**Kick-off: ceiling-mounted six-axis arm for spot welding**

Our customer leases welding stations to car-body suppliers. Its robots run three shifts, are handled roughly, and are taken down and hung again for each new contract. It needs an arm that works from above, so that the floor stays free for the bodies. We plan 300 a year.

**What it must do**
- Hold a 220 kg tool anywhere in its range in continuous work, with the tool's centre of gravity up to 550 mm from the wrist's bending axis.
- Reach 2.3 m from the swivel axis to the wrist centre.
- Swivel ±150°; swing the lower arm 70° forward and 50° back from plumb; roll forearm and tool ±180°; bend the wrist ±115°.
- Turn at 90°/s or more on the three main axes and 115°/s on the wrist axes.
- Return to a weld point within ±0.2 mm.
- Weigh no more than 1,250 kg, for the sake of the roof steel.
- Meet IP54 among weld spatter.

**What it must fit**
- Roof frame: eight M20 bolts, in pairs 338 mm out along the two diagonals and 62 mm to either side of them.
- Tool: ISO 9409-1-160-6-M10.
- Tool supply: one sleeve of cables and hoses, 34 mm across, bent no tighter than 100 mm radius. From the elbow to the tool it must not be able to catch on bodywork.
- The customer's cabinet: 200 V servo drives, 24 V brakes, three size 16B connectors.

**Hard use**
- Running into the end of the swivel at full speed may cost one replaceable part, changed with the arm hanging.
- After a motor change the taught weld points must still hold.

We are a machine builder. Our machining centre can't take a piece 1.5 m long; only the gantry router can, and in light cuts. We can't heat-treat aluminium.

## Design

**What hangs on what**

The tool weighs 220 × 9.81 = 2,158 N. At 550 mm it loads the bending axis with 1,190 N m, and the wrist's own weight adds about 140. With the tool bent sideways, the forearm's roll axis sees the same.

For the reach I put axis 2 at 305 mm out and 630 below the roof, a lower arm of 1,170, and a wrist centre 1,100 out and 200 below axis 3, which is 1,118 in a straight line. With the lower arm 80° forward that gives 305 + 1,170 × sin 80° + 1,118 = 2,575 mm.

In that pose the tool asks 2,158 × 2.82 = 6,090 N m of axis 2, and the arm itself about 5,500 more. This load decides the layout. A motor of 28.6 N m behind 232:1 would have to hold 11,600 / 232 = 50 N m. A counterweight 0.6 m behind the axis would weigh 11,600 / (9.81 × 0.6) = 1,970 kg, more than the whole robot may. A gas balancer inside the lower arm does it for 26 kg. On a hanging arm it has to pull: its pins are farthest apart, 985 mm, with the arm near plumb, and 800 mm apart at the forward end. It pulls 36 kN on a lever of up to 220 mm. Its force falls as it shortens, so I estimate that some 5,300 N m remain for the drive.

**A way through for the sleeve**

A motor on the forearm's axis would be the simplest drive, but it would block the middle and push the sleeve outside, where it catches. So axes 1, 4 and 6 get hollow reducers with the motor beside the bore. A pinion and a double centre gear link them: 19 to 101 teeth at axis 1, 23 to 97 at axes 4 and 6. This stage comes before the reducer, which divides its backlash by 29 or more. The cable tubes are 100 and 66 mm inside, and acetal bushes line them where cables turn.

Motor 6 rides on the wrist. Placed at the elbow, its shaft would need the bore that the sleeve uses.

At axis 5 the sleeve would be flexed if it passed beside the joint. I lead it out of the forearm under a guard and in along axis 5, through a hollow support pin, so it only twists. Two bends of 102 mm radius need 204 mm, which is why it crosses 208 mm out from the middle. From elbow to tool it has 2.2 m to twist in: (210 + 130 + 210) / 2.2 = 250° a metre at worst.

Motor 5 can't sit on its own axis either: 198 mm long, it would stand out far past the forearm. It lies across the forearm 432 mm back and drives a 15 mm toothed belt on two equal pulleys. The peak of 30 N m pulls 30 / 0.0407 = 740 N.

**Drives**

Motors, cycloidal reducers, balancer, bearings and seals are bought. Each reducer's main bearings are also the joint's bearings.

- Axis 1 carries no weight moment while it hangs level. Stretched out, the moving mass comes to about 3,500 kg m², and the peak of 7,840 N m brings it to 115°/s in 0.9 s. The same pose tilts this reducer by about 14,000 N m, which its supplier has to confirm.
- Axes 2 and 3 are rated 4,900 N m and peak at 12,250. They need about 5,300 and 5,100, or 22.8 and 21.9 N m at the motors to hold. Lifting, at 80 % efficiency, takes 28.6 and 27.4 of their 28.6.
- Axes 4 and 5 give 1,455 and 1,500 N m for about 1,330.
- Axis 6 gives 980 N m, enough for the tool's weight 450 mm off its axis.

The tool also tilts reducer 4 by 2,158 × 1.365 = 2,950 N m, and forearm and wrist bring that to about 4,000. This reducer therefore has tapered roller bearings rated for 6,000.

Axis 3 runs its motor fastest: 113 / 6 × 233 = 4,390 rpm of 4,500.

**Iron above the elbow, aluminium beyond it**

Base, turret and lower arm are ductile iron. In aluminium the lower arm's 12 mm walls would need 12 × 170 / 70 = 29 mm for the same stiffness, and would save hardly any weight. Its foot holds an open box by one wall, so the floor there is 26 mm thick and a rib ties the rear wall to the foot's web. A welded box would put seams in just that place.

Elbow housing, forearm and wrist body are A356. The forearm's walls are about 13 mm; iron at that thickness would weigh 2.6 times as much, far out on the arm. The foundry delivers these castings in T6.

All six are cored sand castings, with raised pads and spot faces where they are machined. The lower arm is milled on the gantry in light cuts, and its reducer pilots and pin bores are then jig-ground. Gears are hobbed, case-hardened 16MnCr5. Guards and brackets are laser-cut, and bent where they need it.

A pilot centres each reducer's case, and another its carrier. At each of them a diamond pin clocks it without fighting the pilot, and screws carry the torque by friction.

**Ends of travel and zero**

Axes 2 and 3 stop on urethane buffers. Axis 1 has an S355 pin of 45 mm in a urethane sleeve, hung under the base. Its 70 mm flange calls for thick bar, in which S355 yields at only 325 MPa, so it bends at 325 × 45³ / 6 / 51 = 97 kN. Each joint also has a reamed hole in either link. A two-pin gauge enters both only at zero, so an encoder can be reset after a motor change.

**Cables, assembly, service**

Rubber-lined saddles clamp the harness on both sides of axes 1 to 5, but leave the tool's sleeve free from the elbow on. The harness passes axis 1 through the tube, hangs in a free loop beside axis 2, and runs down the lower arm to the elbow. The three base connectors are coded against swapping.

Assembly runs from the roof down: reducer 1 into the base, turret, motor 1; lower arm with reducer 2 and balancer; elbow with reducers 3 and 4; forearm; wrist. The support pin has 0.5 mm of play in its cheek, so its bearing finds axis 5 before the screws are drawn. Harness, belt, grease, zeroing and covers follow. Motors come out with their pinions or pulley, and four M20 eyes and further lugs take the hoist.

**Check against the brief**

- Tool load: missed in part. Peak torques suffice, but in the outermost poses axes 2 and 3 run about 8 and 4 % over their reducers' life rating. That shortens their life, so both need the next size; what it adds at the elbow, and its own ratio, have to be worked into axis 2's load, the torque of both motors and the mass. Lifting there already takes all of motor 2's rating and 96 % of motor 3's, so both motors must be chosen anew too. Axes 4 and 5 meet it. The tilt on reducer 1 is still for its supplier to confirm.
- Reach: met, 2,575 mm.
- Travel: met, ±165°, 80° and 60°, ±210°, ±130°; the swivel's new stop may take up to 15° a side. Axes 4 to 6 have no hard stops and rely on the controller.
- Speed: the gearing allows at least 105°/s on the main axes and 130°/s on the wrist. Under full load it isn't shown: lifting at 90°/s takes axis 2 up to 5,300 × 1.57 / 0.8 = 10.4 kW from a 6 kW motor, so the motors' torque curves have to be checked before release.
- Repeatability: to be tested.
- Mass: 1,100 kg as drawn. Whether the larger reducers and motors, their housings and the thicker web stay within the 150 kg that are left has to be worked out.
- IP54: designed for, with gaskets, O-rings and lip seals; to be tested, also with spatter on the harness where it lies open.
- Roof bolts, tool face, cabinet supply and connectors: met, with eight M20 holes 338 mm out and 62 to either side, six M10 on a 160 mm circle, 200 V motors, 24 V brakes and three 16B sockets.
- Sleeve: missed in part. It is guarded from the forearm's roll joint to the tool face, but between the elbow's saddle and that joint a short loop lies open at the rear. Its bend radius is to be tested on the first harness, above all in the loop beside axis 2, where it is only about 100 mm at rest and changes as the arm swings. That loop must hang in a wider arc, worked out for the whole swing, and a sheet guard on the elbow must cover the open one.
- Swivel overrun: missed. The pin can be replaced, but it is 144 mm long and the gap between base and turret is 122, so the turret has to be lowered to change it. Nor can it stop the arm, which brings ½ × 3,500 × 2.0² = 7.0 kJ: at 97 kN that is 72 mm of travel. Even with the brake at the reducer's peak, the pin, 270 mm from the axis, would have to give 7,000 / (97,000 × 0.27 + 7,840) × 270 = 56 mm on a lever of 51. One yielding stop must replace the pin, take all 7.0 kJ and come out through the gap. Within the 15° of swivel to spare it would brake with 7,000 / 0.262 = 26,700 N m, 3.4 times the drive's peak, and take even the thickened web of the lower arm (see below) to 3.4 × 140 = 480 MPa, where common ductile irons yield. So it must be pushed along under the base as it gives, over at least 7,000 / (2 × 7,840) = 0.45 rad, or 26°, which keeps the web to 280 MPa. Whether it is then the only loss is to be tested.
- Weld points after a motor change: the gauge provides for it, but 0.01 mm of play in axis 1's hole, 230 mm out, moves the wrist centre by 0.01 × 2,575 / 230 = 0.11 mm. The gauge's fit has to be worked out for every joint, and then tested.

The other place to watch is the lower arm's mouth. I estimate ±245 MPa at the web's ends when axis 1 starts and stops, against a fatigue limit of 195 to 280 in common ductile irons. So the lower arm must be cast in the strongest of these, EN-GJS-700-2, and the first one gets strain gauges there. Even that leaves a factor of 280 / 245 = 1.14, where a casting overhead needs about 2: the web must be thickened until 280 / 2 = 140 MPa remain.

None of this is in the model yet, not even the iron's grade. Next:

1. Choose the reducers and motors of axes 2 and 3.
2. Redraw the castings round them, with the lower arm's thicker web, then the swivel's end and the sleeve's loop and guard; the release waits for all of it.
3. Try the sleeve's new run on the first harness, after the release.

design.py (build123d, millimetres) builds the pieces and their assembly, and ends with product, the parts list, where each made piece names the folder of its shop programs. Its other words: bodies: what moves as one, the first standing still; joins: how the copies of a body hold; joints: a tree, each at 0 in the pose drawn; loops: pins that close a linkage; couples: gears, screws, belts and cables; cables: drawn only; order: each copy with the way it comes from, and how far; show: about six seconds of the product at work; stands: false if it is held, hung or bolted down; mounted: what a wall, door or bench holds; yearly: how many are made in a year; spec: the ratings, loads, sizes and flows of such a product; drives: what moves each axis; tools: tool points with their payload; tolerances: datums, sizes and fits that matter, by piece. Part 1 of 5:

FILE: design.py
import functools
import math
from typing import NamedTuple

from build123d import *


# ---------------------------------------------------------------- skeleton
CEILING = 2171  # from the mounting face to the lowest corner
SHOULDER_OUT, SHOULDER_DROP = 305, 630  # axis 1 to axis 2
ARM_LENGTH, ARM_LEAN = 1170, 15  # axis 2 to axis 3, and its lean to the rear
ELBOW_DROP = 200  # axis 3 to axis 4
FOREARM_LENGTH = 1100  # axis 3 to the wrist centre
TOOL_FACE = 435  # wrist centre to the tool face
SWIVEL, ROLL, BEND = 165, 210, 130  # to each side: axis 1, axes 4 and 6, axis 5
ARM_FORWARD, ARM_BACK = 80, 60  # axis 2, from plumb
ELBOW_FOLD, ELBOW_STRETCH = 146.5, 150
OVERRUN = 2  # degrees from the controller's limit to a buffer
FIT = 0.04  # play of a ground or reamed pilot, taken off the shaft
PILOT = 0.04  # the same for a reducer in its seat, and half of it for a motor: a sun gear stands within 0.03 of its reducer's axis
PRESS, SHAFT_PRESS = 0.02, 0.01  # interference of bearings and bushes in their seats (N6), and of a bearing on its ground shaft (k5)
LEAD_IN = 1
SEAL_MOUTH = (1.5, 30)  # the chamfer on the seat of a lip seal: depth, angle
HUB_CONE, TUBE_CONE = (2, 4), (2.5, 6)  # the cones that open a seal's lip, on a pinion and on a cable tube: drop in radius, length
GRIND = 0.15  # stock a side on faces that are ground

PITCH = {3: 0.5, 4: 0.7, 5: 0.8, 6: 1, 8: 1.25, 10: 1.5, 12: 1.75, 16: 2, 20: 2.5}
CLEARANCE = {3: 3.4, 4: 4.5, 5: 5.5, 6: 6.6, 8: 9, 10: 11, 12: 13.5, 16: 17.5, 20: 22}
CAP_HEAD = {3: (5.5, 2.5), 4: (7, 3), 5: (8.5, 4), 6: (10, 5), 8: (13, 6), 10: (16, 8), 12: (18, 10), 16: (24, 14)}  # ISO 4762: head, key
COUNTERBORE = {5: 10, 6: 11, 8: 15, 10: 18, 12: 20, 16: 26}
SPOT_FACE, SPOT_RUN_OUT = 2, 4  # depth of a screw's seat in a cast face, and how far above that face it is cleared
WASHER, TOOL_WASHER = (10.5, 20, 2), (13, 24, 2.5)  # ISO 7089, 300 HV: under each M10 and M12 that bears on aluminium
GASKET, RUBBER, SQUEEZED = 0.5, 1, 0.8  # thickness of gasket paper; of sheet rubber as cut, and under its cover
X, Y, Z = Vector(1, 0, 0), Vector(0, 1, 0), Vector(0, 0, 1)
OVER = Rot(180, 0, 0)


def sin(angle):
    return math.sin(math.radians(angle))


def cos(angle):
    return math.cos(math.radians(angle))


def polar(radius, angle, centre=(0, 0)):
    return centre[0] + radius * cos(angle), centre[1] + radius * sin(angle)


def facing(way, *origin, x_dir=None):
    """A place whose z points along way."""
    return Location(Plane(origin, x_dir or (Y if abs(way.X) > 0.9 else X), way))


def around(frame, radius, angles):
    return [frame * Pos(*polar(radius, a)) for a in angles]


def evenly(count, first=0):
    return [first + 360 * k / count for k in range(count)]


def point(frame, *xyz):
    return (frame * Pos(*xyz)).position


def heading(frame, way=Z):
    return (frame * Pos(way)).position - frame.position


BASE = Pos(0, 0, CEILING)  # base and turret are both drawn from the middle of the mounting face
SHOULDER = BASE * Pos(-SHOULDER_OUT, 0, -SHOULDER_DROP)
ARM = SHOULDER * facing(Y, 0, 0, 0, x_dir=Vector(sin(ARM_LEAN), 0, -cos(ARM_LEAN)))  # x along the arm, y forward, z along axis 2
ELBOW = Pos(point(ARM, ARM_LENGTH, 0, 0))
WRIST = ELBOW * Pos(-FOREARM_LENGTH, 0, -ELBOW_DROP)  # forearm and wrist body are both drawn from the wrist centre


# ---------------------------------------------------------------- features
def outline(corners):
    """A face in XY from corners (u, v) or (u, v, radius); a negative radius is the leg of a chamfer."""
    spots, stops, edges = [Vector(c[0], c[1]) for c in corners], [], []
    for k, corner in enumerate(corners):
        at = spots[k]
        back, on = (spots[k - 1] - at).normalized(), (spots[(k + 1) % len(spots)] - at).normalized()
        radius, half = corner[2] if len(corner) > 2 else 0, math.radians(back.get_angle(on)) / 2
        leg = radius / math.tan(half) if radius > 0 else -radius
        crown = [at + (back + on).normalized() * (radius / math.sin(half) - radius)] if radius > 0 else []
        stops.append((at + back * leg, *crown, at + on * leg) if radius else (at,))
    for k, stop in enumerate(stops):
        if len(stop) > 1:
            edges.append(Edge.make_three_point_arc(*stop) if len(stop) == 3 else Edge.make_line(*stop))
        if (stop[-1] - stops[(k + 1) % len(stops)][0]).length > 1e-6:
            edges.append(Edge.make_line(stop[-1], stops[(k + 1) % len(stops)][0]))
    return Face(Wire(edges))


def oblong(u0, u1, v0, v1, radius=0):
    return [(u0, v0, radius), (u1, v0, radius), (u1, v1, radius), (u0, v1, radius)]


def centred(length, width, radius=0):
    return oblong(-length / 2, length / 2, -width / 2, width / 2, radius)


def mirrored(half):
    """Corners, and the same again on the other side of the first axis."""
    return [*half, *((c[0], -c[1], *c[2:]) for c in reversed(half))]


def oval(a, radius_a, b, radius_b):
    """Corners of the outline round two circles."""
    along = math.degrees(math.atan2(b[1] - a[1], b[0] - a[0]))
    wrap = math.degrees(math.acos((radius_a - radius_b) / math.dist(a, b)))
    ends = ((b, radius_b, along, wrap / 2), (a, radius_a, along + 180, 90 - wrap / 2))
    return [(*polar(r / cos(half), way + side * half, centre), r) for centre, r, way, half in ends for side in (-1, 1)]


def prism(axis, corners, start, end, edge=0):
    """An outline drawn out along "x" (corners are y, z), "y" (x, z) or "z" (x, y); edge rounds both its rims."""
    plane, way = {"x": (Plane.YZ, X), "y": (Plane.XZ, Y), "z": (Plane.XY, Z)}[axis]
    solid = Solid.extrude(outline(corners).moved(Pos(way * start) * Location(plane)), way * (end - start))
    rims = [e for e in solid.edges() if abs((e.position_at(0) - e.position_at(1)).dot(way)) < 1e-6]
    return solid.fillet(edge, rims) if edge else solid


def pad(axis, corners, start, end, edge=0, at=Location()):
    add(prism(axis, corners, start, end, edge).moved(at))


def pocket(axis, corners, start, end, edge=0, at=Location()):
    add(prism(axis, corners, start, end, edge).moved(at), mode=Mode.SUBTRACT)


def blend(radius):
    """Fillets the edges at which the last feature met the body."""
    fillet(edges(Select.NEW), radius)


def ease(leg):
    """Chamfers them."""
    chamfer(edges(Select.NEW), leg)


def revolved(corners, at=Location()):
    """An outline of corners (radius, z) turned about the z of a place."""
    return Solid.revolve(outline(corners).moved(Location(Plane.XZ)), 360, Axis.Z).moved(at)


def drum(corners, at=Location(), mode=Mode.ADD):
    add(revolved(corners, at), mode=mode)


def rod(d, start, end, at=Location()):
    return Solid.make_cylinder(d / 2, abs(end - start)).moved(at * Pos(0, 0, min(start, end)))


def ring(bore, d, start, end, at=Location()):
    return revolved(oblong(bore / 2, d / 2, start, end), at)


def stepped(steps, start=0, inside=False, chamfer=0.5):
    """The line (radius, z) of steps (diameter, z at its end), with a chamfer on each corner that stands out."""
    line, sign = [], -1 if inside else 1
    for k, (d, end) in enumerate(steps):
        first = k == 0 or sign * (d - steps[k - 1][0]) > 2 * chamfer
        last = k == len(steps) - 1 or sign * (d - steps[k + 1][0]) > 2 * chamfer
        line += [(d / 2 - sign * chamfer, start), (d / 2, start + chamfer)] if first and chamfer else [(d / 2, start)]
        line += [(d / 2, end - chamfer), (d / 2 - sign * chamfer, end)] if last and chamfer else [(d / 2, end)]
        start = end
    return line


def coned(line, d, drop, length):
    """A line on which the diameter d ends, towards +z, in a cone in place of its chamfer."""
    k = max(i for i, (r, _) in enumerate(line) if r == d / 2)
    end = line[k + 1][1]
    return [*line[:k], (d / 2, end - length), (d / 2 - drop, end), *line[k + 2:]]


def turned(outside, inside=(), chamfer=0.5, start=0, cone=()):
    """A turned body about z from its outer and inner steps; cone: its diameter, drop and length."""
    line, bore = stepped(outside, start, False, chamfer), stepped(inside, start, True, chamfer) if inside else [(0, start), (0, outside[-1][1])]
    drum((coned(line, *cone) if cone else line) + bore[::-1])


def section_of(y0, y1, z0, z1, r0, r1):
    return [(y0, z0, r0), (y1, z0, r1), (y1, z1, r1), (y0, z1, r0)]


def flowing(rows, wall=0, step=45, sag=0, bevel=0):
    """A loft along x through rows (x, y0, y1, z0, z1, corner radius at y0, at y1), or the room that leaves a wall in it.
    Its sections stand a step apart; or it is ruled, and they stand as close as keeps it within a sag of the curve. bevel: its corners are chamfered by this share of their radius."""
    rates = [[(v - u) / (b[0] - a[0]) for u, v in zip(a, b)] for a, b in zip(rows, rows[1:])]
    slopes = [rates[0], *([2 * p * q / (p + q) if p * q > 0 else 0 for p, q in zip(a, b)] for a, b in zip(rates, rates[1:])), rates[-1]]

    def row_at(x):
        k = max(j for j in range(len(rows) - 1) if rows[j][0] <= x)
        span = rows[k + 1][0] - rows[k][0]
        t = (x - rows[k][0]) / span
        return [(1 + 2 * t) * (1 - t) ** 2 * a + t * (1 - t) ** 2 * span * p + t * t * (3 - 2 * t) * b + t * t * (t - 1) * span * q for a, b, p, q in zip(rows[k], rows[k + 1], slopes[k], slopes[k + 1])]

    def stations(a, b):
        off = max(abs(m - u - (v - u) * t) for t in (0.25, 0.75) for m, u, v in zip(row_at(a + (b - a) * t), row_at(a), row_at(b)))
        return stations(a, (a + b) / 2) + stations((a + b) / 2, b) if off > sag else [b]

    first, last, sections = rows[0][0], rows[-1][0], []
    count = round((last - first) / step)
    for x in [first, *(x for a, b in zip(rows, rows[1:]) for x in stations(a[0], b[0]))] if sag else [first + (last - first) * i / count for i in range(count + 1)]:
        _, y0, y1, z0, z1, r0, r1 = row_at(x)
        y0, y1, z0, z1 = y0 + wall, y1 - wall, z0 + wall, z1 - wall
        r0, r1 = (min(max(r - wall, 6), (z1 - z0) / 2 - 2, (y1 - y0) / 2 - 2) * (-bevel or 1) for r in (r0, r1))
        sections.append(outline(section_of(y0, y1, z0, z1, r0, r1)).outer_wire().moved(Location(Plane.YZ.offset(x))))
    return Solid.make_loft(sections, ruled=bool(sag))


class Hole(NamedTuple):
    """A hole that goes down the z of its place. kind: drill, flat (a flat floor), ream or tap."""
    place: Location
    d: float
    depth: float
    kind: str = "drill"
    through: bool = True
    pitch: float = 0


class Seat(NamedTuple):
    """A machined face, land across, with a stepped bore in it: steps (diameter, depth at its end). seal: the diameter that takes a lip seal."""
    place: Location
    land: float
    steps: tuple
    seal: float = 0


class Screws(NamedTuple):
    """A set of screws: the places under their heads, and how much they clamp, with the washer's thickness if they have one."""
    d: int
    length: int
    grip: float
    places: list
    washer: float = 0

    @property
    def name(self):
        return f"Screw M{self.d}x{self.length}"

    def at(self, frame):
        return self._replace(places=[frame * p for p in self.places])

    def clear(self):
        return [Hole(p, CLEARANCE[self.d], self.grip) for p in self.places]

    def sunk(self, depth, d=0):
        return [Hole(p * Pos(0, 0, depth), d or COUNTERBORE[self.d], depth, "flat", False) for p in self.places] + self.clear()

    def spotted(self, d):
        depth = SPOT_FACE + SPOT_RUN_OUT
        return [Hole(p * Pos(0, 0, depth - self.washer), d, depth, "flat", False) for p in self.places] + self.clear()

    def tapped(self, through=0):
        depth = through or math.ceil(self.length - self.grip + 3.5 * PITCH[self.d])
        return [Hole(p * Pos(0, 0, -self.grip), self.d, depth, "tap", bool(through), PITCH[self.d]) for p in self.places]


class Clip(NamedTuple):
    """A circlip: the diameters of its groove and of its free edge, its thickness, and the groove's width."""
    groove: float
    edge: float
    thickness: float
    slot: float

    def room(self, z, at=Location()):
        return ring(*sorted((self.groove, self.edge)), z, z + self.slot, at)


def within(frame, features):
    """Holes or seats as a piece that stands at frame sees them."""
    return [f._replace(place=frame.inverse() * f.place) for f in features]


def drill(holes):
    for kind in ("flat", "drill", "tap", "ream"):
        if cutters := [rod(h.d, -h.depth - 0.2 * h.through, 0.2, h.place) for h in holes if h.kind == kind]:
            add(cutters, mode=Mode.SUBTRACT)


def seat_room(seat, stock=0):
    """What a seat takes out of its casting; with stock, what its core leaves open."""
    (mouth, _), line, top = seat.steps[0], [], 0
    for d, depth in seat.steps:
        chamfer = [(d / 2 + SEAL_MOUTH[0] * math.tan(math.radians(SEAL_MOUTH[1])), -top), (d / 2, -top - SEAL_MOUTH[0])]
        line += [*(chamfer if d == seat.seal and not stock else [(d / 2 - stock, -top)]), (d / 2 - stock, stock - depth)]
        top = depth - stock
    line[0:1] = [(mouth / 2 - stock, 2 * stock)] if stock else [(mouth / 2 + LEAD_IN + 0.2, 0.2), (mouth / 2, -LEAD_IN)]
    return revolved([(0, line[0][1]), *line, (0, line[-1][1])], seat.place)


def bore(seats):
    for seat in seats:
        add(seat_room(seat), mode=Mode.SUBTRACT)


def threads(holes):
    """Tapped holes in the form that the product lists."""
    return [{"male": False, "d": h.d, "pitch": h.pitch, "from": list(h.place.position), "to": list(point(h.place, 0, 0, -h.depth))} for h in holes if h.kind == "tap"]


def teeth(module, count, start, end):
    """A spur gear of 20 degrees with a tooth on +x."""
    base, root, tip = module * count / 2 * cos(20), module * (count / 2 - 1.25), module * (count / 2 + 1)
    involute = lambda r: math.degrees(math.sqrt(max((r / base) ** 2 - 1, 0)) - math.acos(min(base / r, 1)))
    half = lambda r: math.degrees((math.pi * module - 2 * BACKLASH) / (2 * module * count)) + involute(module * count / 2) - involute(r)
    spot = lambda r, angle, side: Vector(*polar(r, angle + side * half(r)), start)
    foot, edges = max(base, root), []
    for angle in evenly(count):
        edges += [Edge.make_three_point_arc(*(spot(r, angle, side) for r in (foot, (foot + tip) / 2, tip))) for side in (-1, 1)]
        edges += [Edge.make_line(spot(root, angle, side), spot(foot, angle, side)) for side in (-1, 1) if foot > root]
        edges += [Edge.make_line(spot(tip, angle, -1), spot(tip, angle, 1)), Edge.make_line(spot(root, angle, 1), spot(root, angle + 360 / count, -1))]
    return Solid.extrude(Face(Wire(edges)), Z * (end - start))


def cut_teeth(module, count, start, end):
    add(rod(module * (count + 3), start, end) - teeth(module, count, start - 1, end + 1), mode=Mode.SUBTRACT)


def meshed(count, mate, way, turn=0):
    """How far a gear is turned to mesh with a mate that is turned by turn, and from which it lies at the angle way."""
    return way + 180 + 180 / count - (turn - way) * mate / count


class Sheet(NamedTuple):
    """Bent sheet, given by the sharp corners (x, y, z[, radius]) of its outer faces. The first face looks outward;
    each further one begins with the edge on which it hangs from an earlier one."""
    thickness: float
    outward: Vector
    faces: list
    holes: list = ()
    windows: list = ()  # in the first face: a place on it, and corners


class Panel(NamedTuple):
    """A flat of a bent sheet, and the bend that leads to it."""
    corners: list
    normal: Vector
    parent: int = -1
    start: Vector = None
    axis: Vector = None
    angle: float = 0


def panels(sheet):
    """The flats of a sheet, cut back to where their bends of one thickness's radius begin."""
    def cut_back(corners, at, inward):
        kept = []
        for (a, radius), (b, _) in zip(corners, corners[1:] + corners[:1]):
            depth_a, depth_b = (a - at).dot(inward), (b - at).dot(inward)
            kept += [(a, radius)] * (depth_a > 0) + ([(a + (b - a) * (depth_a / (depth_a - depth_b)), 0)] if depth_a * depth_b < 0 else [])
        return kept

    faces = [[(Vector(*c[:3]), c[3] if len(c) > 3 else 0) for c in face] for face in sheet.faces]
    middles = [sum((c for c, _ in face), Vector()) / len(face) for face in faces]
    out = [Panel(faces[0], sheet.outward)]
    for face, middle in zip(faces[1:], middles[1:]):
        a, b = face[0][0], face[1][0]
        k = next(i for i, p in enumerate(out) if max(abs((c - middles[i]).dot(p.normal)) for c in (a, b)) < 0.01)
        edge, normal = (b - a).normalized(), out[k].normal
        away, onward = ((v - edge * v.dot(edge)).normalized() for v in (a - middles[k], middle - a))
        angle = math.degrees(math.atan2(-onward.dot(normal), onward.dot(away)))
        setback = sheet.thickness * (2 if angle > 0 else 1) * math.tan(math.radians(abs(angle)) / 2)
        out[k] = out[k]._replace(corners=cut_back(out[k].corners, a - away * setback, -away))
        out.append(Panel(cut_back(face, a + onward * setback, onward), normal * cos(angle) + away * sin(angle), k, a - away * setback, normal.cross(away), angle))
    return out


def bend_span(flats, panel):
    """The two ends of the line on its parent at which a panel's bend begins."""
    spans = []
    for flat in (flats[panel.parent], panel):
        off = [(c - panel.start).cross(panel.axis).length for c, _ in flat.corners]
        spans.append([(c - panel.start).dot(panel.axis) for (c, _), o in zip(flat.corners, off) if o < min(off) + 0.01])
    return panel.start + panel.axis * max(map(min, spans)), panel.start + panel.axis * min(map(max, spans))


def fold(sheet):
    flats, t = panels(sheet), sheet.thickness
    for panel in flats:
        plane = Plane(panel.corners[0][0], z_dir=panel.normal)
        face = outline([(*tuple(plane.to_local_coords(c))[:2], radius) for c, radius in panel.corners])
        if panel.parent >= 0:
            (a, b), normal = bend_span(flats, panel), flats[panel.parent].normal
            pivot = Axis(a - normal * 2 * t, panel.axis) if panel.angle > 0 else Axis(a + normal * t, -panel.axis)
            add(Solid.revolve(Face(Wire.make_polygon([a, b, b - normal * t, a - normal * t])), abs(panel.angle), pivot))
        add(Solid.extrude(face.moved(Location(plane)), panel.normal * -t))
    drill(sheet.holes)
    for place, corners in sheet.windows:
        pocket("z", corners, -t - 1, 1, at=place)


def flat(axis, level, corners):
    """Corners of a sheet's face that lies square to an axis."""
    k = "xyz".index(axis)
    return [(*c[:k], level, *c[k:]) for c in corners]


def gasket(thickness, rim, window, spots, screw):
    """A flat gasket on z = 0, with a hole for a cover's screw at each spot."""
    return Sheet(thickness, Z, [flat("z", thickness, rim)], [Hole(Pos(*spot, thickness), CLEARANCE[screw], thickness) for spot in spots], [(Pos(0, 0, thickness), window)])


# ---------------------------------------------------------------- motors and reducers
class Motor(NamedTuple):
    """A housed AC servo: flange on z = 0, shaft along +z."""
    side: int
    waist: int  # width of the flats between the screw channels
    flange: int
    body: int
    length: int
    spigot: float
    circle: int
    screw: int
    shaft: int
    key: tuple  # width, and how far its keyway reaches from the axis
    end_screw: int
    encoder: tuple  # diameters of its foot and its cap


MAIN_MOTOR = Motor(176, 105, 18, 185, 240, 114.3, 200, 12, 32, (10, 19.3), 8, (95, 78))
WRIST_MOTOR = Motor(130, 84, 12, 160, 198, 110, 145, 8, 20, (6, 12.8), 6, (68, 60))
SHAFT_LENGTH, KEY_SPAN = 36, (14, 31)
BACKLASH = 0.1  # off each gear's tooth


class Reducer(NamedTuple):
    """A two-stage cycloidal reducer: the carrier's plain face on z = 0, the planets towards +z."""
    flange: int  # diameters
    spigot: int
    carrier: int
    crown: int
    bore: int
    nose: int  # heights: where the case begins, its flange, where it ends, the crown's face
    flange_z: tuple
    top: int
    length: int
    module: float
    sun: int
    planet: int
    width: int
    pins: int
    mate: int  # the face of the flange that seals: 0 or 1
    bolt_radius: float
    main_bearing: tuple = ()  # outside and width, where they are larger than is usual for the carrier

    @property
    def orbit(self):
        return self.module * (self.sun + self.planet) / 2

    @property
    def ratio(self):
        """Turns of the sun against the carrier to one of the case."""
        return self.pins * self.planet / self.sun


SWIVEL_GEAR = Reducer(460, 390, 360, 360, 114, 5, (40, 114), 115, 143, 2.5, 54, 36, 20, 52, 0, 212)
MAIN_GEAR = Reducer(325, 272, 244, 244, 36, 8, (70, 100), 109, 130, 1.5, 17, 68, 16, 58, 1, 149)  # axes 2 and 3
# Forearm, wrist and a gun whose weight lies 200 mm out tilt axis 4 with 4150 N m at rest. Its reducer therefore has tapered roller bearings,
# 180 x 216 x 19, back to back: 100 kN each at a spread of 102 mm. They are rated for 6000 N m in the cycle, and for twice that in a stop
ROLL_GEAR = Reducer(300, 236, 200, 248, 78, 24, (43, 91), 96, 114, 1.5, 62, 31, 12, 72, 0, 137.5, (216, 19))
ROLL_NOSE = (222, 31)  # its case is slimmer round the seal, inside the forearm: across, up to this height
BEND_GEAR = Reducer(238, 190, 170, 166, 30, 6, (34, 54), 59, 75, 1.5, 17, 34, 10, 78, 1, 108.5)
TWIST_GEAR = Reducer(256, 200, 186, 194, 78, 17, (30, 85), 96, 114, 1.5, 62, 31, 12, 56, 1, 116)
CRANKS, POSTS = evenly(3), evenly(3, 60)
MOTOR_1_WAY, MOTOR_4_RISE = -60, 12  # where the off-centre motors stand round their axes
GEAR_1 = BASE * facing(-Z, 0, 0, -150, x_dir=Vector(*polar(1, MOTOR_1_WAY)))
GEAR_2 = SHOULDER * facing(Y, 0, -47, 0)
GEAR_3 = ELBOW * facing(-Y, 0, 192, 0, x_dir=Vector(sin(ARM_LEAN), 0, -cos(ARM_LEAN)) * -1)
GEAR_4 = ELBOW * facing(X, -350, 0, -ELBOW_DROP, x_dir=Vector(0, *polar(1, 180 - MOTOR_4_RISE)))
GEAR_5 = WRIST * facing(-Y, 0, -88, 0)
GEAR_6 = WRIST * facing(X, -328, 0, 0, x_dir=Z)


def level(frame, z, way=1):
    """The place at height z on a frame's axis, looking up (1) or down (-1) it."""
    return frame * Pos(0, 0, z) * (Location() if way > 0 else OVER)


def on_circle(radius, angles, z, way=1):
    return [level(Pos(*polar(radius, a)), z, way) for a in angles]


def on_rim(frame, radius, angle, z):
    """The place on a drum round a frame's axis that looks outward; its x lies along the rim."""
    return frame * Rot(0, 0, angle) * facing(X, radius, 0, z)


class Stage(NamedTuple):
    """Pinion, double centre gear and cable tube of a hollow joint; heights as on its reducer."""
    module: float
    pinion: int
    wheel: int
    sun_z: tuple
    wheel_z: tuple
    hub: tuple  # diameter, end
    bearing: tuple  # bore, outside, width
    bearing_z: int
    clip: Clip  # holds the bearings in the gear
    tube_clip: Clip  # and on the tube
    tube: tuple  # flange, body, bore, end
    tube_seal: tuple  # outside, width
    wall: int  # the housing's outer face
    motor_z: int

    @property
    def distance(self):
        return self.module * (self.pinion + self.wheel) / 2

    @property
    def clip_z(self):
        return self.bearing_z + 2 * self.bearing[2]


# The necks beside the sun gears leave room for a hob of 40 mm at module 2.5, and of 32 mm at module 1.5.
SWIVEL_STAGE = Stage(2.5, 19, 101, (115, 136), (156, 178), (165, 201), (110, 140, 16), 159, Clip(143, 131, 2, 2.15), Clip(107.7, 116, 2, 2.15),
                     (150, SWIVEL_GEAR.bore, 100, 235), (130, 12), 230, 293)
WRIST_STAGE = Stage(2, 23, 97, (96, 109), (125, 143), (114, 156), (75, 95, 10), 129, Clip(98.5, 86, 3, 3.15), Clip(73.4, 79, 1.5, 1.65),
                    (110, ROLL_GEAR.bore, 66, 190), (95, 10), 185, 185)  # axes 4 and 6
TUBE_RECESS, TUBE_FLANGE, TUBE_WALL = 16, 6, 25
HUB, HUB_SEAL, HUB_GAP = 55, (72, 8), 6  # every pinion's seal track, its seal (FKM, for it runs at up to 13 m/s), and how far it stays off the motor's flange
NEEDLE_BEARING, NEEDLE_Z = (63, 20), 42  # HK5520: the long pinion of axis 1 runs in it; its drawn cup holds by its press alone
BONDED_SEAL = {8: (8.7, 14, 1), 6: (6.7, 10, 1)}  # under an end screw, so that no grease passes through its pinion
MOTOR_2_Z, MOTOR_3_Z = -54, 182  # motor flanges, on their reducers' axes
MOTOR_1 = level(GEAR_1 * Pos(SWIVEL_STAGE.distance, 0), SWIVEL_STAGE.motor_z, -1) * Rot(0, 0, 171)
MOTOR_2 = level(GEAR_2, MOTOR_2_Z)
MOTOR_3 = Pos(point(GEAR_3, 0, 0, MOTOR_3_Z)) * facing(Y, 0, 0, 0)
MOTOR_4 = Pos(point(GEAR_4, WRIST_STAGE.distance, 0, WRIST_STAGE.motor_z)) * facing(-X, 0, 0, 0, x_dir=-Z)
MOTOR_6 = level(GEAR_6 * Pos(WRIST_STAGE.distance, 0), WRIST_STAGE.motor_z, -1) * Rot(0, 0, 180)


class Pinion(NamedTuple):
    """A gear on a motor's shaft: its hub's end on z = 0, keyed and drawn on by an end screw."""
    motor: Motor
    steps: list
    module: float
    count: int
    sink: int  # counterbore for the screw's head
    screw: int


PINION_1 = Pinion(MAIN_MOTOR, [(HUB, 72), (40, 107), (52.5, 136)], SWIVEL_STAGE.module, SWIVEL_STAGE.pinion, 32, 90)
PINION_2 = Pinion(MAIN_MOTOR, [(HUB, 38), (30, 140), (21, 154), (28.5, 178)], MAIN_GEAR.module, MAIN_GEAR.sun, 14, 150)
PINION_3 = Pinion(MAIN_MOTOR, [(HUB, 34), (21, 50), (28.5, 70)], MAIN_GEAR.module, MAIN_GEAR.sun, 6, 50)
PINION_4 = Pinion(WRIST_MOTOR, [(HUB, 17), (40, 34), (50, 58)], WRIST_STAGE.module, WRIST_STAGE.pinion, 10, 30)  # axes 4 and 6
SHAFT_SEAT = SHAFT_LENGTH - HUB_GAP
KEY_RELIEF = (0.4, 4)  # the groove at the floor of a pinion's bore, into which the slotting tool runs out: past the keyway, wide


def end_screw(pinion):
    head = pinion.steps[-1][1] - pinion.sink
    return Screws(pinion.motor.end_screw, pinion.screw, head - SHAFT_SEAT, [Pos(0, 0, head)])


def motor_screws(motor, frame, length, gasket=0):
    return Screws(motor.screw, length, motor.flange + gasket, on_circle(motor.circle / 2, evenly(4, 45), -motor.flange, -1)).at(frame)


def motor_seat(motor, frame, depth, gasket=0, *bearing):
    """The face for a motor, with the seats of its spigot, of the pinion's seal, and of its bearing if it has one."""
    return Seat(level(frame, gasket, -1), 0, ((motor.spigot, HUB_GAP - gasket), (HUB_SEAL[0], HUB_GAP + 2 + HUB_SEAL[1] - gasket), *bearing, (HUB + 3, depth)), HUB_SEAL[0])


def tube_passage(stage, floor):
    """The steps that follow a housing's floor: the seat of the cable tube's seal, and the hole for the tube."""
    return (stage.tube_seal[0], floor + stage.tube_seal[1]), (stage.bearing[0] + 4, floor + TUBE_WALL + 8)


def case_screws(gear, d, length, angles, sunk=0):
    """The screws of a reducer's case: their heads lie on the side that doesn't seal."""
    way = -1 if gear.mate else 1
    return Screws(d, length, gear.flange_z[1] - gear.flange_z[0] - sunk, on_circle(gear.bolt_radius, angles, gear.flange_z[1 - gear.mate] - way * sunk, way))


SCALLOP = (44, 26)  # round the screws of reducer 1: across, deep
CASE_1 = case_screws(SWIVEL_GEAR, 16, 75, evenly(16, 3.75), SCALLOP[1])
CASE_23 = case_screws(MAIN_GEAR, 12, 55, evenly(16, 11.25))
RING_THICKNESS = 20  # of the forearm's flange
CASE_4 = Screws(10, 40, RING_THICKNESS + WASHER[2], on_circle(ROLL_GEAR.bolt_radius, evenly(16, MOTOR_4_RISE), ROLL_GEAR.flange_z[0] - RING_THICKNESS - WASHER[2], -1), WASHER[2])
CASE_5 = case_screws(BEND_GEAR, 10, 40, evenly(12, 15))
CASE_6 = case_screws(TWIST_GEAR, 10, 75, [a for a in evenly(16) if a % 90])
# All screws are class 12.9, set in thread locker, on machined seats. In aluminium an M10 engages two diameters and is drawn to 43 kN,
# 195 MPa under its washer. At a friction of 0.15 the carriers of axes 4 and 5 then hold 6560 and 5960 N m, over 1.5 times their peaks.
# The crown of reducer 1, whose screws stand between the planets, is laid in liquid gasket; the film isn't drawn
CARRIER_1 = Screws(16, 110, SWIVEL_STAGE.wall - SPOT_FACE - SWIVEL_GEAR.length, on_circle(158, (49, 60, 162, 174, 186, 198, 274, 286, 311), SWIVEL_STAGE.wall - SPOT_FACE))
MAIN_HOLES, HEAD_WALL = [*((100, a) for a in evenly(24, 7.5)), *((75, a) for a in evenly(12, 15))], 22  # radius, angle
CARRIER_2 = Screws(12, 55, 37, [level(Pos(*polar(r, a)), -37, -1) for r, a in MAIN_HOLES if r < MAIN_MOTOR.circle / 2 or abs(a % 90 - 45) > 10])
CARRIER_3 = Screws(12, 40, HEAD_WALL, [level(Pos(*polar(r, a)), -HEAD_WALL, -1) for r, a in MAIN_HOLES if abs(a % 120 - 60) < 40])
CARRIER_4 = Screws(10, 85, WRIST_STAGE.wall - ROLL_GEAR.length, on_circle(113, (51, 62, 73, 169, 180, 191, 287, 298, 309), WRIST_STAGE.wall), WASHER[2])
BEND_CIRCLE, BEND_HOLES, DISC_WALL = 66, evenly(20, 9), 20
CARRIER_5 = Screws(10, 35, DISC_WALL, on_circle(BEND_CIRCLE, [a for a in BEND_HOLES if abs(a - 180) > 60], -DISC_WALL, -1), WASHER[2])  # where a driver passes the wrist's slim arm
O_RING = 2  # cord
CARRIER_RINGS = {MAIN_GEAR: (100, 0), ROLL_GEAR: (206, ROLL_GEAR.length), BEND_GEAR: (50, 0)}  # bore of the O-ring inside a carrier's screws, height of its face
TOOL_CIRCLE, TOOL_PLATE = 80, 20  # ISO 9409-1-160-6-M10; the plate that the flange's own screws clamp
# The tool flange's six M12 are drawn to 63 kN, 205 MPa under their washers, and hold 4540 N m: 1.85 times the peak of axis 6
CARRIER_6 = Screws(12, 40, TOOL_PLATE + TOOL_WASHER[2], on_circle(TOOL_CIRCLE, evenly(6), -TOOL_PLATE - TOOL_WASHER[2], -1), TOOL_WASHER[2])
TUBE_1 = Screws(5, 16, TUBE_FLANGE, on_circle(66, evenly(3, 60), TUBE_RECESS - TUBE_FLANGE, -1))
TUBE_46 = TUBE_1._replace(places=on_circle(48, evenly(3, 60), TUBE_RECESS - TUBE_FLANGE, -1))
MOTOR_SCREWS = [motor_screws(MAIN_MOTOR, frame, length, GASKET) for frame, length in ((MOTOR_1, 35), (MOTOR_2, 35), (MOTOR_3, 45))]  # those of motor 3 engage two diameters of aluminium

DOWEL = (8, 20)  # ISO 2338: two locate the support cheek
STOP_DOWEL = (16, 30)  # ISO 2338: two take the blow on each end stop
# DIN 6321 C: a diamond pin clocks each case and each carrier. It is relieved along the radius, so the pilot alone centres the joint
DIAMOND_HEAD, DIAMOND_SHANK = (8, 10), (6, 9)  # across, long
DIAMOND_LAND, DIAMOND_FLANK, DIAMOND_TIP = 1.6, 30, (1.6, 15)  # the width of its two lands; the angle of its flats; its lead-in: length, angle
DIAMOND_PLAY = 0.03  # of its head, in a hole that is reamed oversize
LINK_POSITION, REDUCER_POSITION = 0.12, 0.08  # the zones in which its two holes lie, each measured from its own pilot


def diamond_place(radius, angle, z, way):
    """A place on a reducer's face, with its x along the radius."""
    return level(Rot(0, 0, angle) * Pos(radius, 0), z, way)


def case_diamond(gear, angle):
    return diamond_place(gear.bolt_radius, angle, gear.flange_z[gear.mate], 1 if gear.mate else -1)


DIAMONDS = {"case": {SWIVEL_GEAR: case_diamond(SWIVEL_GEAR, 15), MAIN_GEAR: case_diamond(MAIN_GEAR, 0), ROLL_GEAR: case_diamond(ROLL_GEAR, MOTOR_4_RISE + 11.25),
                     BEND_GEAR: case_diamond(BEND_GEAR, 0), TWIST_GEAR: case_diamond(TWIST_GEAR, 180)},
            "carrier": {SWIVEL_GEAR: diamond_place(158, 210, SWIVEL_GEAR.length, 1), MAIN_GEAR: diamond_place(75, 60, 0, -1), ROLL_GEAR: diamond_place(113, 200, ROLL_GEAR.length, 1),
                        BEND_GEAR: diamond_place(45, 180, 0, -1), TWIST_GEAR: diamond_place(TOOL_CIRCLE, 30, 0, -1)}}
# The pins are pressed into the reducers. Only the crown of reducer 4 overhangs its case and takes no anvil, so its pin is pressed into the elbow housing
DIAMOND_IN_LINK, DIAMOND_GRIP = (ROLL_GEAR, "carrier"), 0.01  # the hole in that aluminium is reamed undersize by this much


def diamond_hole(gear, part, in_link):
    """The hole for a diamond pin's shank or for its head: in a reducer's case or carrier."""
    place = DIAMONDS[part][gear] * OVER if in_link else DIAMONDS[part][gear]
    if in_link == ((gear, part) == DIAMOND_IN_LINK):
        return Hole(place, DIAMOND_SHANK[0] - DIAMOND_GRIP * in_link, DIAMOND_SHANK[1] + 1, "ream", False)
    return Hole(place, DIAMOND_HEAD[0] + DIAMOND_PLAY, DIAMOND_HEAD[1] + 2, "ream", False)


def dowel_hole(place, mate=True, size=DOWEL):
    """The hole for a dowel that stands at place: in the piece that it is pressed into, or in what that mates with."""
    return [Hole(place * OVER, size[0] + 0.02, size[1] / 2 + 2, "ream", False) if mate else Hole(place, size[0], size[1] / 2, "ream", False)]


def stop_dowel_holes(frame, places, mate=True):
    """The same for a stop that stands on z = 0 of a frame."""
    return [hole for place in places for hole in dowel_hole(frame * place * OVER, mate, STOP_DOWEL)]


def joint_holes(gear, frame, screws, part, through=0):
    """What a casting needs to take the case or the carrier of a reducer."""
    return [h._replace(place=frame * h.place) for h in (*screws, diamond_hole(gear, part, True))]


# Each reducer has a grease port on either side, so that new grease drives air and old grease through discs and bearings and out of the
# higher one. The plugs are tapered: they seal in their thread, with sealant, and need no seat
PLUG, PLUG_WAY = (9.728, 0.907, 8), 6  # DIN 906 R 1/8, in an Rp 1/8 hole: thread, pitch, length; the drilling behind it
PLUG_PROUD = 1
# The hollow reducers' outlets lie in the rim of the case, and lead to a gallery between the far main bearing and its seal; angle, height
CASE_PORTS = {SWIVEL_GEAR: on_rim(Location(), SWIVEL_GEAR.flange / 2, 217.5, 55), ROLL_GEAR: on_rim(Location(), ROLL_GEAR.flange / 2, MOTOR_4_RISE + 146.25, 72),
              TWIST_GEAR: on_rim(Location(), TWIST_GEAR.flange / 2, 270, 50)}


def plug_holes(places, depth, way=PLUG_WAY):
    return [h for p in places for h in (Hole(p, PLUG[0], PLUG[2] + 4, "tap", False, PLUG[1]), Hole(p, way, depth))]


ZEROING_PIN = (8, 8)  # diameter, depth
ZEROING_COVER_SCREWS = Screws(5, 10, 2, [Pos(x, 0, 2) for x in (-13, 13)])
ZEROING_COVER = Sheet(2, Z, [flat("z", 2, oblong(-20, 20, -8, 8, 4))], ZEROING_COVER_SCREWS.clear())


def zeroing_hole(place):
    return Hole(place, *ZEROING_PIN, "ream", False)


def covered_zeroing_hole(place):
    return [zeroing_hole(place), *ZEROING_COVER_SCREWS.at(place).tapped()]


def lid_screws(way, level_, spots, grip, d=6, length=12):
    """Screws whose heads lie on a face square to an axis."""
    k = [abs(v) for v in way].index(1)
    return Screws(d, length, grip, [facing(way, *s[:k], level_, *s[k:]) for s in spots])


def corners_of(us, vs):
    return [(u, v) for u in us for v in vs]


# The harness is clamped on both sides of every joint, by a steel band over a rubber liner whose bore is 1 to 3 mm under the tied cables.
# Their bores: all cables in the base, the trunk on turret, lower arm and elbow, and the leads of motors 1 and 2, of 5 and 6, and of 6
SADDLES = {"Harness saddle": 54, "Trunk saddle": 48, "Turret saddle": 27, "Forearm saddle": 21, "Wrist saddle": 17}
SADDLE_BAND, SADDLE_LINER, SADDLE_EAR = (2, 20), 3, (12.5, 19)  # thickness and width; thickness; from the bore to a screw, and to the ear's end


def saddle_height(name):
    """From a saddle's seat to the middle of its cables, which run along its x."""
    return SADDLES[name] / 2 + SADDLE_LINER


def saddle_screws(name, seat=Location()):
    return lid_screws(Z, SADDLE_BAND[0], [(0, side * (SADDLES[name] / 2 + SADDLE_EAR[0])) for side in (-1, 1)], SADDLE_BAND[0], 5, 10).at(seat)


# ---------------------------------------------------------------- base
PLATE, BASE_WALL, PANEL = 20, 15, 5
BASE_FRONT, BASE_REAR = -440, 440
BASE_PLAN = [(BASE_FRONT, 120, 4), (BASE_FRONT, -120, 4), (-388, -120, 6), (-318, -262, 200), (-185, -355, 60), (190, -355, 40), (245, -322, 40), (445, -304, 4),
             (445, 300, 4), (355, 210, 6), (215, 355, 60), (-185, 355, 60), (-318, 262, 200), (-388, 120, 6)]
BASE_CONE = [(0, -10), (278, -10), (278, -22), (230, -95, 90), (230, -190), (0, -190)]
BASE_ROOM = [(0, -BASE_WALL), (255, -BASE_WALL, -7), (214, -88, -22), (214, -125), (188, -148), (188, -160), (0, -160)]
FOOT_PAD, FOOT_HEIGHT = oblong(262, 382, -88, 88, 14), 35
FEET = [Rot(0, 0, a) for a in evenly(4, 45)]
# The front box takes the joints of the user's lines, which come in through the arch in either side. Its lid shuts it in front and below.
FRONT_BOX_HALF, FRONT_BOX_DEPTH, FRONT_LIP, LID = 119, 160, 45, 3
FRONT_BOX_FACE, FRONT_BOX_BACK, FRONT_BOX_NECK = -436, -284, 149  # where the lid's seat begins and ends; the depth behind it
FRONT_BOX = [(FRONT_BOX_FACE, -10), (FRONT_BOX_FACE, -FRONT_BOX_DEPTH, 3), (FRONT_BOX_BACK, -FRONT_BOX_DEPTH), (FRONT_BOX_BACK, -FRONT_BOX_NECK, 8), (-180, -FRONT_BOX_NECK), (-180, -10)]
ARCH = [(-416, -170), (-416, -108, 40), (-305, -108, 30), (-305, -170)]
FRONT_ROOM = [(-424, -22, 8), (-424, -54), (-445, -54), (-445, -170), (-298, -170), (-298, -135, 6), (-180, -135), (-180, -22)]
FRONT_BOX_FILLET = 22  # into the drum
DUCT_HALF, DUCT_DEPTH = 165, 165
SIDE_BOX, SIDE_BOX_DEPTH = (105, 120), 128  # the two rear boxes
SIDE_BOXES = [Pos(382, -240, -SIDE_BOX_DEPTH), Pos(378, 230, -SIDE_BOX_DEPTH)]  # the second stands off the duct's wall for its lid and the cutter of its rim
SIDE_BOX_TOPS = (10, 28)
STOP_1_RADIUS, STOP_BOSS, STOP_RIB = 270, (90, 72), (24, 50)  # inside the duct: across, high
STOP_1 = BASE * facing(-Z, STOP_1_RADIUS, 0, -DUCT_DEPTH)
STOP_PIN, STOP_PIN_SEAT, STOP_PIN_FLANGE, STOP_PIN_TIP = 45, 62, (70, 8), 82
STOP_SLEEVE, STOP_CLIP, STOP_CLIP_Z = (44, 65, 40), Clip(42.5, 52, 1.75, 1.85), 76  # the sleeve is stretched onto the pin; DIN 471
STOP_PIN_SCREWS = Screws(5, 16, STOP_PIN_FLANGE[1], on_circle(29, evenly(3, 30), STOP_PIN_FLANGE[1]))
TRUNK_DEPTH = 62
BASE_SADDLE = BASE * Pos(335, 0, -TRUNK_DEPTH - saddle_height("Harness saddle"))  # on a bracket of the connector plate, and closed before that goes in
EARTH_BOSS = (375, -126, -116)  # the base's own earth point, behind the connector plate
EARTH_WASHER = (6.4, 11, 0.7)  # DIN 6798 A: its teeth bite through the coat
BASE_EARTH_SCREW = Screws(6, 12, EARTH_WASHER[2], [BASE * facing(X, *EARTH_BOSS) * Pos(0, 0, EARTH_WASHER[2])], EARTH_WASHER[2])
ZEROING_1_WAY = 55
EYE_BOSS, BOLT_SEAT = (48, 10), 42  # across, high when faced; the spot face for the washer of a ceiling bolt
EYES = [BASE * foot * facing(-Z, 348, 0, -FOOT_HEIGHT - EYE_BOSS[1]) * Rot(0, 0, angle) for foot, angle in zip(FEET, evenly(4, 45))]
EYE_THREAD = (20, 30)  # DIN 580 M20
FRONT_LID_SCREWS = lid_screws(-Z, -FRONT_BOX_DEPTH - LID, corners_of([-425, -294], [-111, 111]), LID, 5, 12).at(BASE)
DUCT_WINDOW, CONNECTOR_RIM = oblong(23 - DUCT_HALF, DUCT_HALF - 23, 22 - DUCT_DEPTH, -40, 14), oblong(-160, 160, -162, -22, 6)
CONNECTOR_SPOTS, CONNECTOR_FACE = corners_of([-150, 0, 150], [-32, -152]) + corners_of([-150, 150], [-92]), BASE_REAR + SQUEEZED + PANEL
CONNECTOR_SCREWS = lid_screws(X, CONNECTOR_FACE, CONNECTOR_SPOTS, PANEL + SQUEEZED, 6, 16).at(BASE)
BOX_ROOM, BOX_LID_SPOTS = centred(78, 94, 10), corners_of([-44, 44], [-51, 51])
BOX_LID_SCREWS = lid_screws(-Z, -LID - SQUEEZED, BOX_LID_SPOTS, LID + SQUEEZED, 5, 12)
CONNECTOR_GASKET, BOX_GASKET = gasket(RUBBER, CONNECTOR_RIM, DUCT_WINDOW, CONNECTOR_SPOTS, 6), gasket(RUBBER, centred(*SIDE_BOX, 6), BOX_ROOM, BOX_LID_SPOTS, 5)
TUBE_PLUG, TUBE_PLUG_Z = (50, 104, 30), 175  # squeezed between the harness and the tube of axis 1, it closes the base: bore, outside, length

BASE_SEATS = within(BASE, [Seat(level(GEAR_1, SWIVEL_GEAR.flange_z[0]), SWIVEL_GEAR.flange, ((SWIVEL_GEAR.spigot, 42),)), Seat(STOP_1, STOP_PIN_FLANGE[0] + 2, ((STOP_PIN, STOP_PIN_SEAT + 2),))])
MOUNTING_HOLES = [Hole(foot * Pos(338, side * 62), CLEARANCE[20], FOOT_HEIGHT) for foot in FEET for side in (-1, 1)]  # M20 ceiling bolts
RAIL_HOLES = [Hole(facing(-Z, x, y, -PLATE), 10, PLATE, "tap", True, PITCH[10]) for x, y in corners_of([-60, -20, 20, 60], [-332, 332])]  # they hold the casting on the machine's plate
BASE_SPOT_FACES = [*(Hole(level(hole.place, -FOOT_HEIGHT - SPOT_RUN_OUT, -1), BOLT_SEAT, SPOT_RUN_OUT + SPOT_FACE, "flat", False) for hole in MOUNTING_HOLES),
                   *within(BASE, [Hole(level(eye, SPOT_RUN_OUT), EYE_BOSS[0] + 2, SPOT_RUN_OUT, "flat", False) for eye in EYES])]
BASE_HOLES = MOUNTING_HOLES + RAIL_HOLES + BASE_SPOT_FACES + within(BASE, [
    *joint_holes(SWIVEL_GEAR, GEAR_1, CASE_1.tapped(), "case"), *FRONT_LID_SCREWS.tapped(), *CONNECTOR_SCREWS.tapped(), *STOP_PIN_SCREWS.at(STOP_1).tapped(),
    *BASE_EARTH_SCREW.tapped(), zeroing_hole(on_rim(BASE, SWIVEL_GEAR.flange / 2, ZEROING_1_WAY, -172)),
    *(h for box in SIDE_BOXES for h in BOX_LID_SCREWS.at(BASE * box).tapped()), *(Hole(p, EYE_THREAD[0], EYE_THREAD[1] + 9, "tap", False, PITCH[20]) for p in EYES)])

FRONT_LID = Sheet(LID, -X, [flat("x", FRONT_BOX_FACE - LID, oblong(-FRONT_BOX_HALF, FRONT_BOX_HALF, -FRONT_BOX_DEPTH - LID, -FRONT_LIP - 1)),
                            flat("z", -FRONT_BOX_DEPTH - LID, [(FRONT_BOX_FACE - LID, -FRONT_BOX_HALF), (FRONT_BOX_FACE - LID, FRONT_BOX_HALF),
                                                               (FRONT_BOX_BACK, FRONT_BOX_HALF, 4), (FRONT_BOX_BACK, -FRONT_BOX_HALF, 4)])],
                  within(BASE, FRONT_LID_SCREWS.clear()))
SOCKET, SOCKET_HOLES, SOCKET_WINDOW = (113, 43, 29), (103, 32), (82, 35)  # panel housing of a heavy-duty connector, size 16B
SOCKET_BACK = 8  # how far its insert reaches behind the flange
SOCKETS = [BASE * facing(X, CONNECTOR_FACE, y, -92, x_dir=Z) for y in (-62, 62, 118)]  # motors 1 to 3, motors 4 to 6, encoders
# Each socket has two coding pins in other corners than the next, and its plug has them in the remaining two: no other plug enters
SOCKET_CODES = {"Harness socket": [(1, 1), (1, -1)], "Wrist harness socket": [(1, 1), (-1, 1)], "Encoder socket": [(1, -1), (-1, 1)]}
CODING_PIN, CODING_SPAN = 5, (72, 25)
SOCKET_SCREWS = Screws(4, 8, 4, [Pos(u * SOCKET_HOLES[0] / 2, v * SOCKET_HOLES[1] / 2, 4) for u, v in corners_of([-1, 1], [-1, 1])])
GLAND, BUNDLE_GLAND = (32, 1.5, 10), (50, 1.5, 10)  # thread, pitch, length
BASE_GLAND = BASE * facing(X, CONNECTOR_FACE, 0, -67)
EARTH_SCREW = lid_screws(X, CONNECTOR_FACE, [(EARTH_BOSS[1], -125)], 0, 6, 16).at(BASE)  # its nut clamps the lug of the lead that bonds the plate
EARTH_NUT = (10, 5.2)  # across flats, high
SADDLE_BRACKET_SCREWS = lid_screws(X, CONNECTOR_FACE, corners_of([-18, 18], [-118]), PANEL, 6, 12).at(BASE)
CONNECTOR_PLATE = Sheet(PANEL, X, [flat("x", CONNECTOR_FACE, CONNECTOR_RIM)], within(BASE, [
    *CONNECTOR_SCREWS._replace(grip=PANEL).clear(), *SADDLE_BRACKET_SCREWS.clear(), *(h for s in SOCKETS for h in SOCKET_SCREWS.at(s).tapped(PANEL)), *EARTH_SCREW.tapped(PANEL),
    Hole(BASE_GLAND, BUNDLE_GLAND[0], PANEL, "tap", True, BUNDLE_GLAND[1])]), [(BASE.inverse() * s, centred(*SOCKET_WINDOW, 2)) for s in SOCKETS])
SHELF_DEPTH, PLATE_BACK = (BASE.inverse() * BASE_SADDLE).position.Z, CONNECTOR_FACE - PANEL
SADDLE_BRACKET = Sheet(4, Z, [flat("z", SHELF_DEPTH, mirrored([(PLATE_BACK, -28), (385, -28, 20), (352, -48, 10), (323, -48, 4)])),
                              flat("x", PLATE_BACK, [(-28, SHELF_DEPTH), (28, SHELF_DEPTH), (28, -128, 6), (-28, -128, 6)])],
                       within(BASE, [*SADDLE_BRACKET_SCREWS.tapped(4), *saddle_screws("Harness saddle", BASE_SADDLE).tapped(4)]))
BOARD, BOARD_HOLES, STANDOFF = (60, 76, 1.6), corners_of([-25, 25], [-33, 33]), (4.2, 11)  # the encoders' back-up board
BOARD_PLUGS = [(0, -20), (12, 20)]  # its sockets for the battery and for the encoders
BOX_LID = Sheet(LID, -Z, [flat("z", -LID - SQUEEZED, centred(*SIDE_BOX, 6))], [*BOX_LID_SCREWS._replace(grip=LID).clear(), *(Hole(Pos(*s, -SQUEEZED), STANDOFF[0], LID) for s in BOARD_HOLES)])
ON_STANDOFFS, PACK_SOCKET = Pos(0, 0, STANDOFF[1] - LID - SQUEEZED), 27  # the height of the socket on the battery pack, where it is unplugged
BOARD_SCREWS = Screws(3, 8, BOARD[2], [ON_STANDOFFS * Pos(*s, BOARD[2]) for s in BOARD_HOLES])

# ---------------------------------------------------------------- turret
DECK, DECK_RADIUS, DECK_THICKNESS = 287, 296, 28  # depth of the face towards the base
TURRET_BOSS = 182
NEEDLE_BOSS = (45, 66)  # radius, and height above the face of motor 1
HOIST_PLAN, HOIST_DEPTH = [(-145, -215, 10), (-145, -338, 5), (-72, -338, 5), (-60, -318, 12), (60, -318, 12), (72, -338, 5), (145, -338, 5), (145, -215, 10)], 338
CORNER_PAD, CORNER_PAD_Z = [(-265, -100), (-265, -316, 4), (-130, -316), (-130, -100)], (-313, -298)  # it roofs the fitting plate
BLOCK_SIDE, BLOCK_Y = [(-100, -300), (-262, -300), (-270, -324), (-296, -326, 25), (-370, -432, 15), (-370, -490), (-100, -490, 8)], (-247, 48)
BLOCK_ROOM = [(-122, -346, 10), (-288, -346, 15), (-348, -436, 15), (-348, -468, 10), (-122, -468, 10)]
BLOCK_CORE = [(-122, -468, 10), (-122, -352, 10), (-160, -320, 10), (-250, -320, 10), (-280, -348, 10), (-280, -416, 10), (-346, -424, 6), (-350, -452, 6), (-255, -452, 60), (-205, -468, 10)]
FORK_CORE = [(-205, -316, 8), (-286, -316, 20), (-384, -390, 20), (-354, -428, 15), (-205, -346, 8)]
DRUM_RADIUS, DRUM_END = 180, 97  # heights as on reducer 2
SHOULDER_DRUM = [(0, DRUM_END + 30), (DRUM_RADIUS, DRUM_END + 30), (DRUM_RADIUS, -38, 150), (160, -230), (0, -230)]
SHROUD_ROOM = [(0, -235), (147, -235), (152, MOTOR_2_Z + 24, -5), (128, MOTOR_2_Z + 24, -5), (126, MOTOR_2_Z + GASKET), (0, MOTOR_2_Z + GASKET)]
SHROUD_CUT = [(-247, -420), (-247, -489), (-232, -491), (-112, -830), (-290, -830), (-290, -420)]  # y, z
RIB_SIDE, RIB_Y = [(-190, -760), (20, -745, 60), (80, -690, 40), (205, -640, 90), (262, -470, 300), (266, -310), (186, -310), (186, -470, 60), (110, -600, 90), (-110, -600, 70), (-150, -470)], (-12, 20)
PIVOT, PIVOT_BOSS, PIVOT_LUG = (-355, -400), 45, 55  # the balancer's pin on the turret
# Each eye of the balancer runs on a spherical roller bearing, which takes up what the two forks are out of line. Its inner ring stands
# between the pin's shoulder and a collar on the fork's machined nose. Grease goes in through the pin and crosses the bearing; the
# near seal's lip faces it, and the far one's lets the old grease out
EYE_Y, EYE_WIDTH = 170, 56
EYE_BEARING, EYE_SEAL, EYE_CLIP, COLLAR = (40, 80, 23), (50, 80, 8), Clip(83.5, 69, 2.5, 2.65), 20  # 22208 E; DIN 472; the collar's length
NOSE, NOSE_Y = 48, EYE_Y - EYE_BEARING[2] / 2 - COLLAR
FORK = (NOSE_Y - 3, 203, 248)  # inner faces of the fork as cast, and its outer face
PIN, PIN_TRACK, PIN_FLANGE, PIN_Y, PIN_RECESS = EYE_BEARING[0], EYE_SEAL[0], (80, 8), (117, 232), 92
PIN_SHOULDER = EYE_Y + EYE_BEARING[2] / 2 + 0.2
PIN_SCREWS = Screws(6, 20, PIN_FLANGE[1], on_circle(32.5, evenly(4, 45), PIN_FLANGE[1]))
NIPPLE, GREASE_WAY, GREASE_Y = (8, 1, 5.5), 4, 187  # DIN 71412 A: thread, pitch, length; the cross hole and where it lies
ROD_PIN = BASE * facing(Y, PIVOT[0], PIN_Y[1], PIVOT[1])
STOP_BLOCK, BUFFER = (70, 50, 45), (36, 42, 38)  # along the arc, radial, high
STOP_RADIUS, STOP_3_RADIUS, STOP_2_WAY = 218, 206, 15
DOG_ARC, DOG_PLATE, DOG_DEPTH = (238, DECK_RADIUS - 1, 28), 22, 207  # from the axis to its straight inner edge, outer radius, half angle
DOG, STOP_RING = BASE * Pos(0, 0, -DECK), 278  # the circle of its screws, and of the deck's tapped holes
DOG_DOWELS = on_circle(STOP_1_RADIUS, (174, 186), 0)
DOG_SCREWS = Screws(12, 30, 9, on_circle(STOP_RING, [180 + a for a in (-23, -14, 14, 23)], -DECK + 9)).at(BASE)
FITTING_PLATE_SCREWS = lid_screws(-Y, BLOCK_Y[0] - 4, [(-111, -352), (-111, -479), (-235, -479), (-359, -479), (-357, -432), (-294, -337), (-200, -336)], 4, 5, 12).at(BASE)
FITTING_EARTH_SCREW = lid_screws(-Y, BLOCK_Y[0] - 4, [(-241, -410)], 0, 5, 8).at(BASE)  # for the earth lead of the user's fittings
FITTING = (20, 1.5, 10)
FITTINGS = [BASE * facing(-Y, x, BLOCK_Y[0] - 4, z) for x, z in corners_of([-202, -162], [-402, -438])]
FITTING_PLATE = Sheet(4, -Y, [flat("y", BLOCK_Y[0] - 4, [(-102, -340, 4), (-160, -340), (-168, -328), (-298, -328, 10), (-367, -430, 10), (-367, -488, 4), (-102, -488, 4)])],
                      within(BASE, [*FITTING_PLATE_SCREWS.clear(), *FITTING_EARTH_SCREW.tapped(4), *(Hole(p, FITTING[0], 4, "tap", True, FITTING[1]) for p in FITTINGS)]))
GUIDE_HEIGHT = 62  # of the trunk over the foot of each guide, which carries a saddle
GUIDE_SADDLE = Pos(-27, 0, GUIDE_HEIGHT - saddle_height("Trunk saddle"))
GUIDE_SCREWS, GUIDE_STEP = lid_screws(Z, 4, [(24, -28), (24, 28)], 4, 8, 16), GUIDE_SADDLE.position.Z - 4
GUIDE = Sheet(4, -Z, [flat("z", 0, [(0, -46), (38, -46, 6), (38, 46, 6), (0, 46)]), flat("x", 0, oblong(-46, 46, 0, GUIDE_STEP)), flat("z", GUIDE_STEP, [(0, -46), (0, 46), (-42, 46, 6), (-42, -46, 6)])],
              [*GUIDE_SCREWS.clear(), *saddle_screws("Trunk saddle", GUIDE_SADDLE).tapped(4)])
GUIDE_1 = (95, 235, 383)  # x, y, depth of its post
TURRET_GUIDE = BASE * facing(-Z, *GUIDE_1[:2], -GUIDE_1[2], x_dir=Y)
TURRET_SADDLE = BASE * facing(-Y, -20, RIB_Y[0], -645, x_dir=-Z)
# Axis 1 is filled and drained at its lowest point, the sump round motor 1's pinion, and has a second drain under the centre gear. What
# passes that motor's seal runs out of a weep hole. Axis 2 is filled through the drum, into a room before the carrier
MOTOR_1_PAD, PORT_2_WELL, PORT_2_ROOM = 90, (24, 48), (92, 24)  # half width; across, deep; across, deep
WEEP_HOLE = Hole(on_rim(MOTOR_1, MOTOR_1_PAD, 270, HUB_GAP - 2.2), 4, MOTOR_1_PAD - MAIN_MOTOR.spigot / 2 + 1)
TURRET_PLUGS = [level(GEAR_1 * Pos(*polar(112, 205)), SWIVEL_STAGE.wall), on_rim(MOTOR_1, MOTOR_1_PAD, 270, 36), on_rim(GEAR_2, DRUM_RADIUS - PORT_2_WELL[1], 33, -PORT_2_ROOM[1] / 2)]
TURRET_PORTS = [*plug_holes(TURRET_PLUGS[:1], 50), *plug_holes(TURRET_PLUGS[1:2], 34), WEEP_HOLE,
                *plug_holes(TURRET_PLUGS[2:], DRUM_RADIUS - PORT_2_WELL[1] - PORT_2_ROOM[0] / 2 + 1, 8.8)]
DECK_RECESSES, DECK_RECESS = [(-112, -72), (-49, -15)], (212, 255, 10)  # from one angle to another; inner and outer radius, depth
DECK_HOLES = [Hole(Pos(*spot, -DECK), 6, 14, "tap", False, PITCH[6]) for spot in corners_of([-47, 47], [-279]) + corners_of([-28, 28], [-305])]  # for the user's limit switch
# A ring of tapped holes for adjustable stops runs round the deck from one end of the dog to the other, and skips the zeroing hole. They go through where nothing lies behind them.
STOP_RING_THREAD, STOP_RING_WAYS = 12, [a for a in range(-145, 146, 10) if a != ZEROING_1_WAY]
OPEN_STOP_HOLES = [Hole(Pos(*polar(STOP_RING, a), -DECK), STOP_RING_THREAD, HOIST_DEPTH - DECK if abs(a) > 60 else DECK_THICKNESS, "tap", True, PITCH[STOP_RING_THREAD]) for a in STOP_RING_WAYS if -100 < a < 50 or 90 < a < 120]
STOP_HOLES = OPEN_STOP_HOLES + [Hole(Pos(*polar(STOP_RING, a), -DECK), STOP_RING_THREAD, 20, "tap", False, PITCH[STOP_RING_THREAD]) for a in STOP_RING_WAYS if not (-100 < a < 50 or 90 < a < 120)]
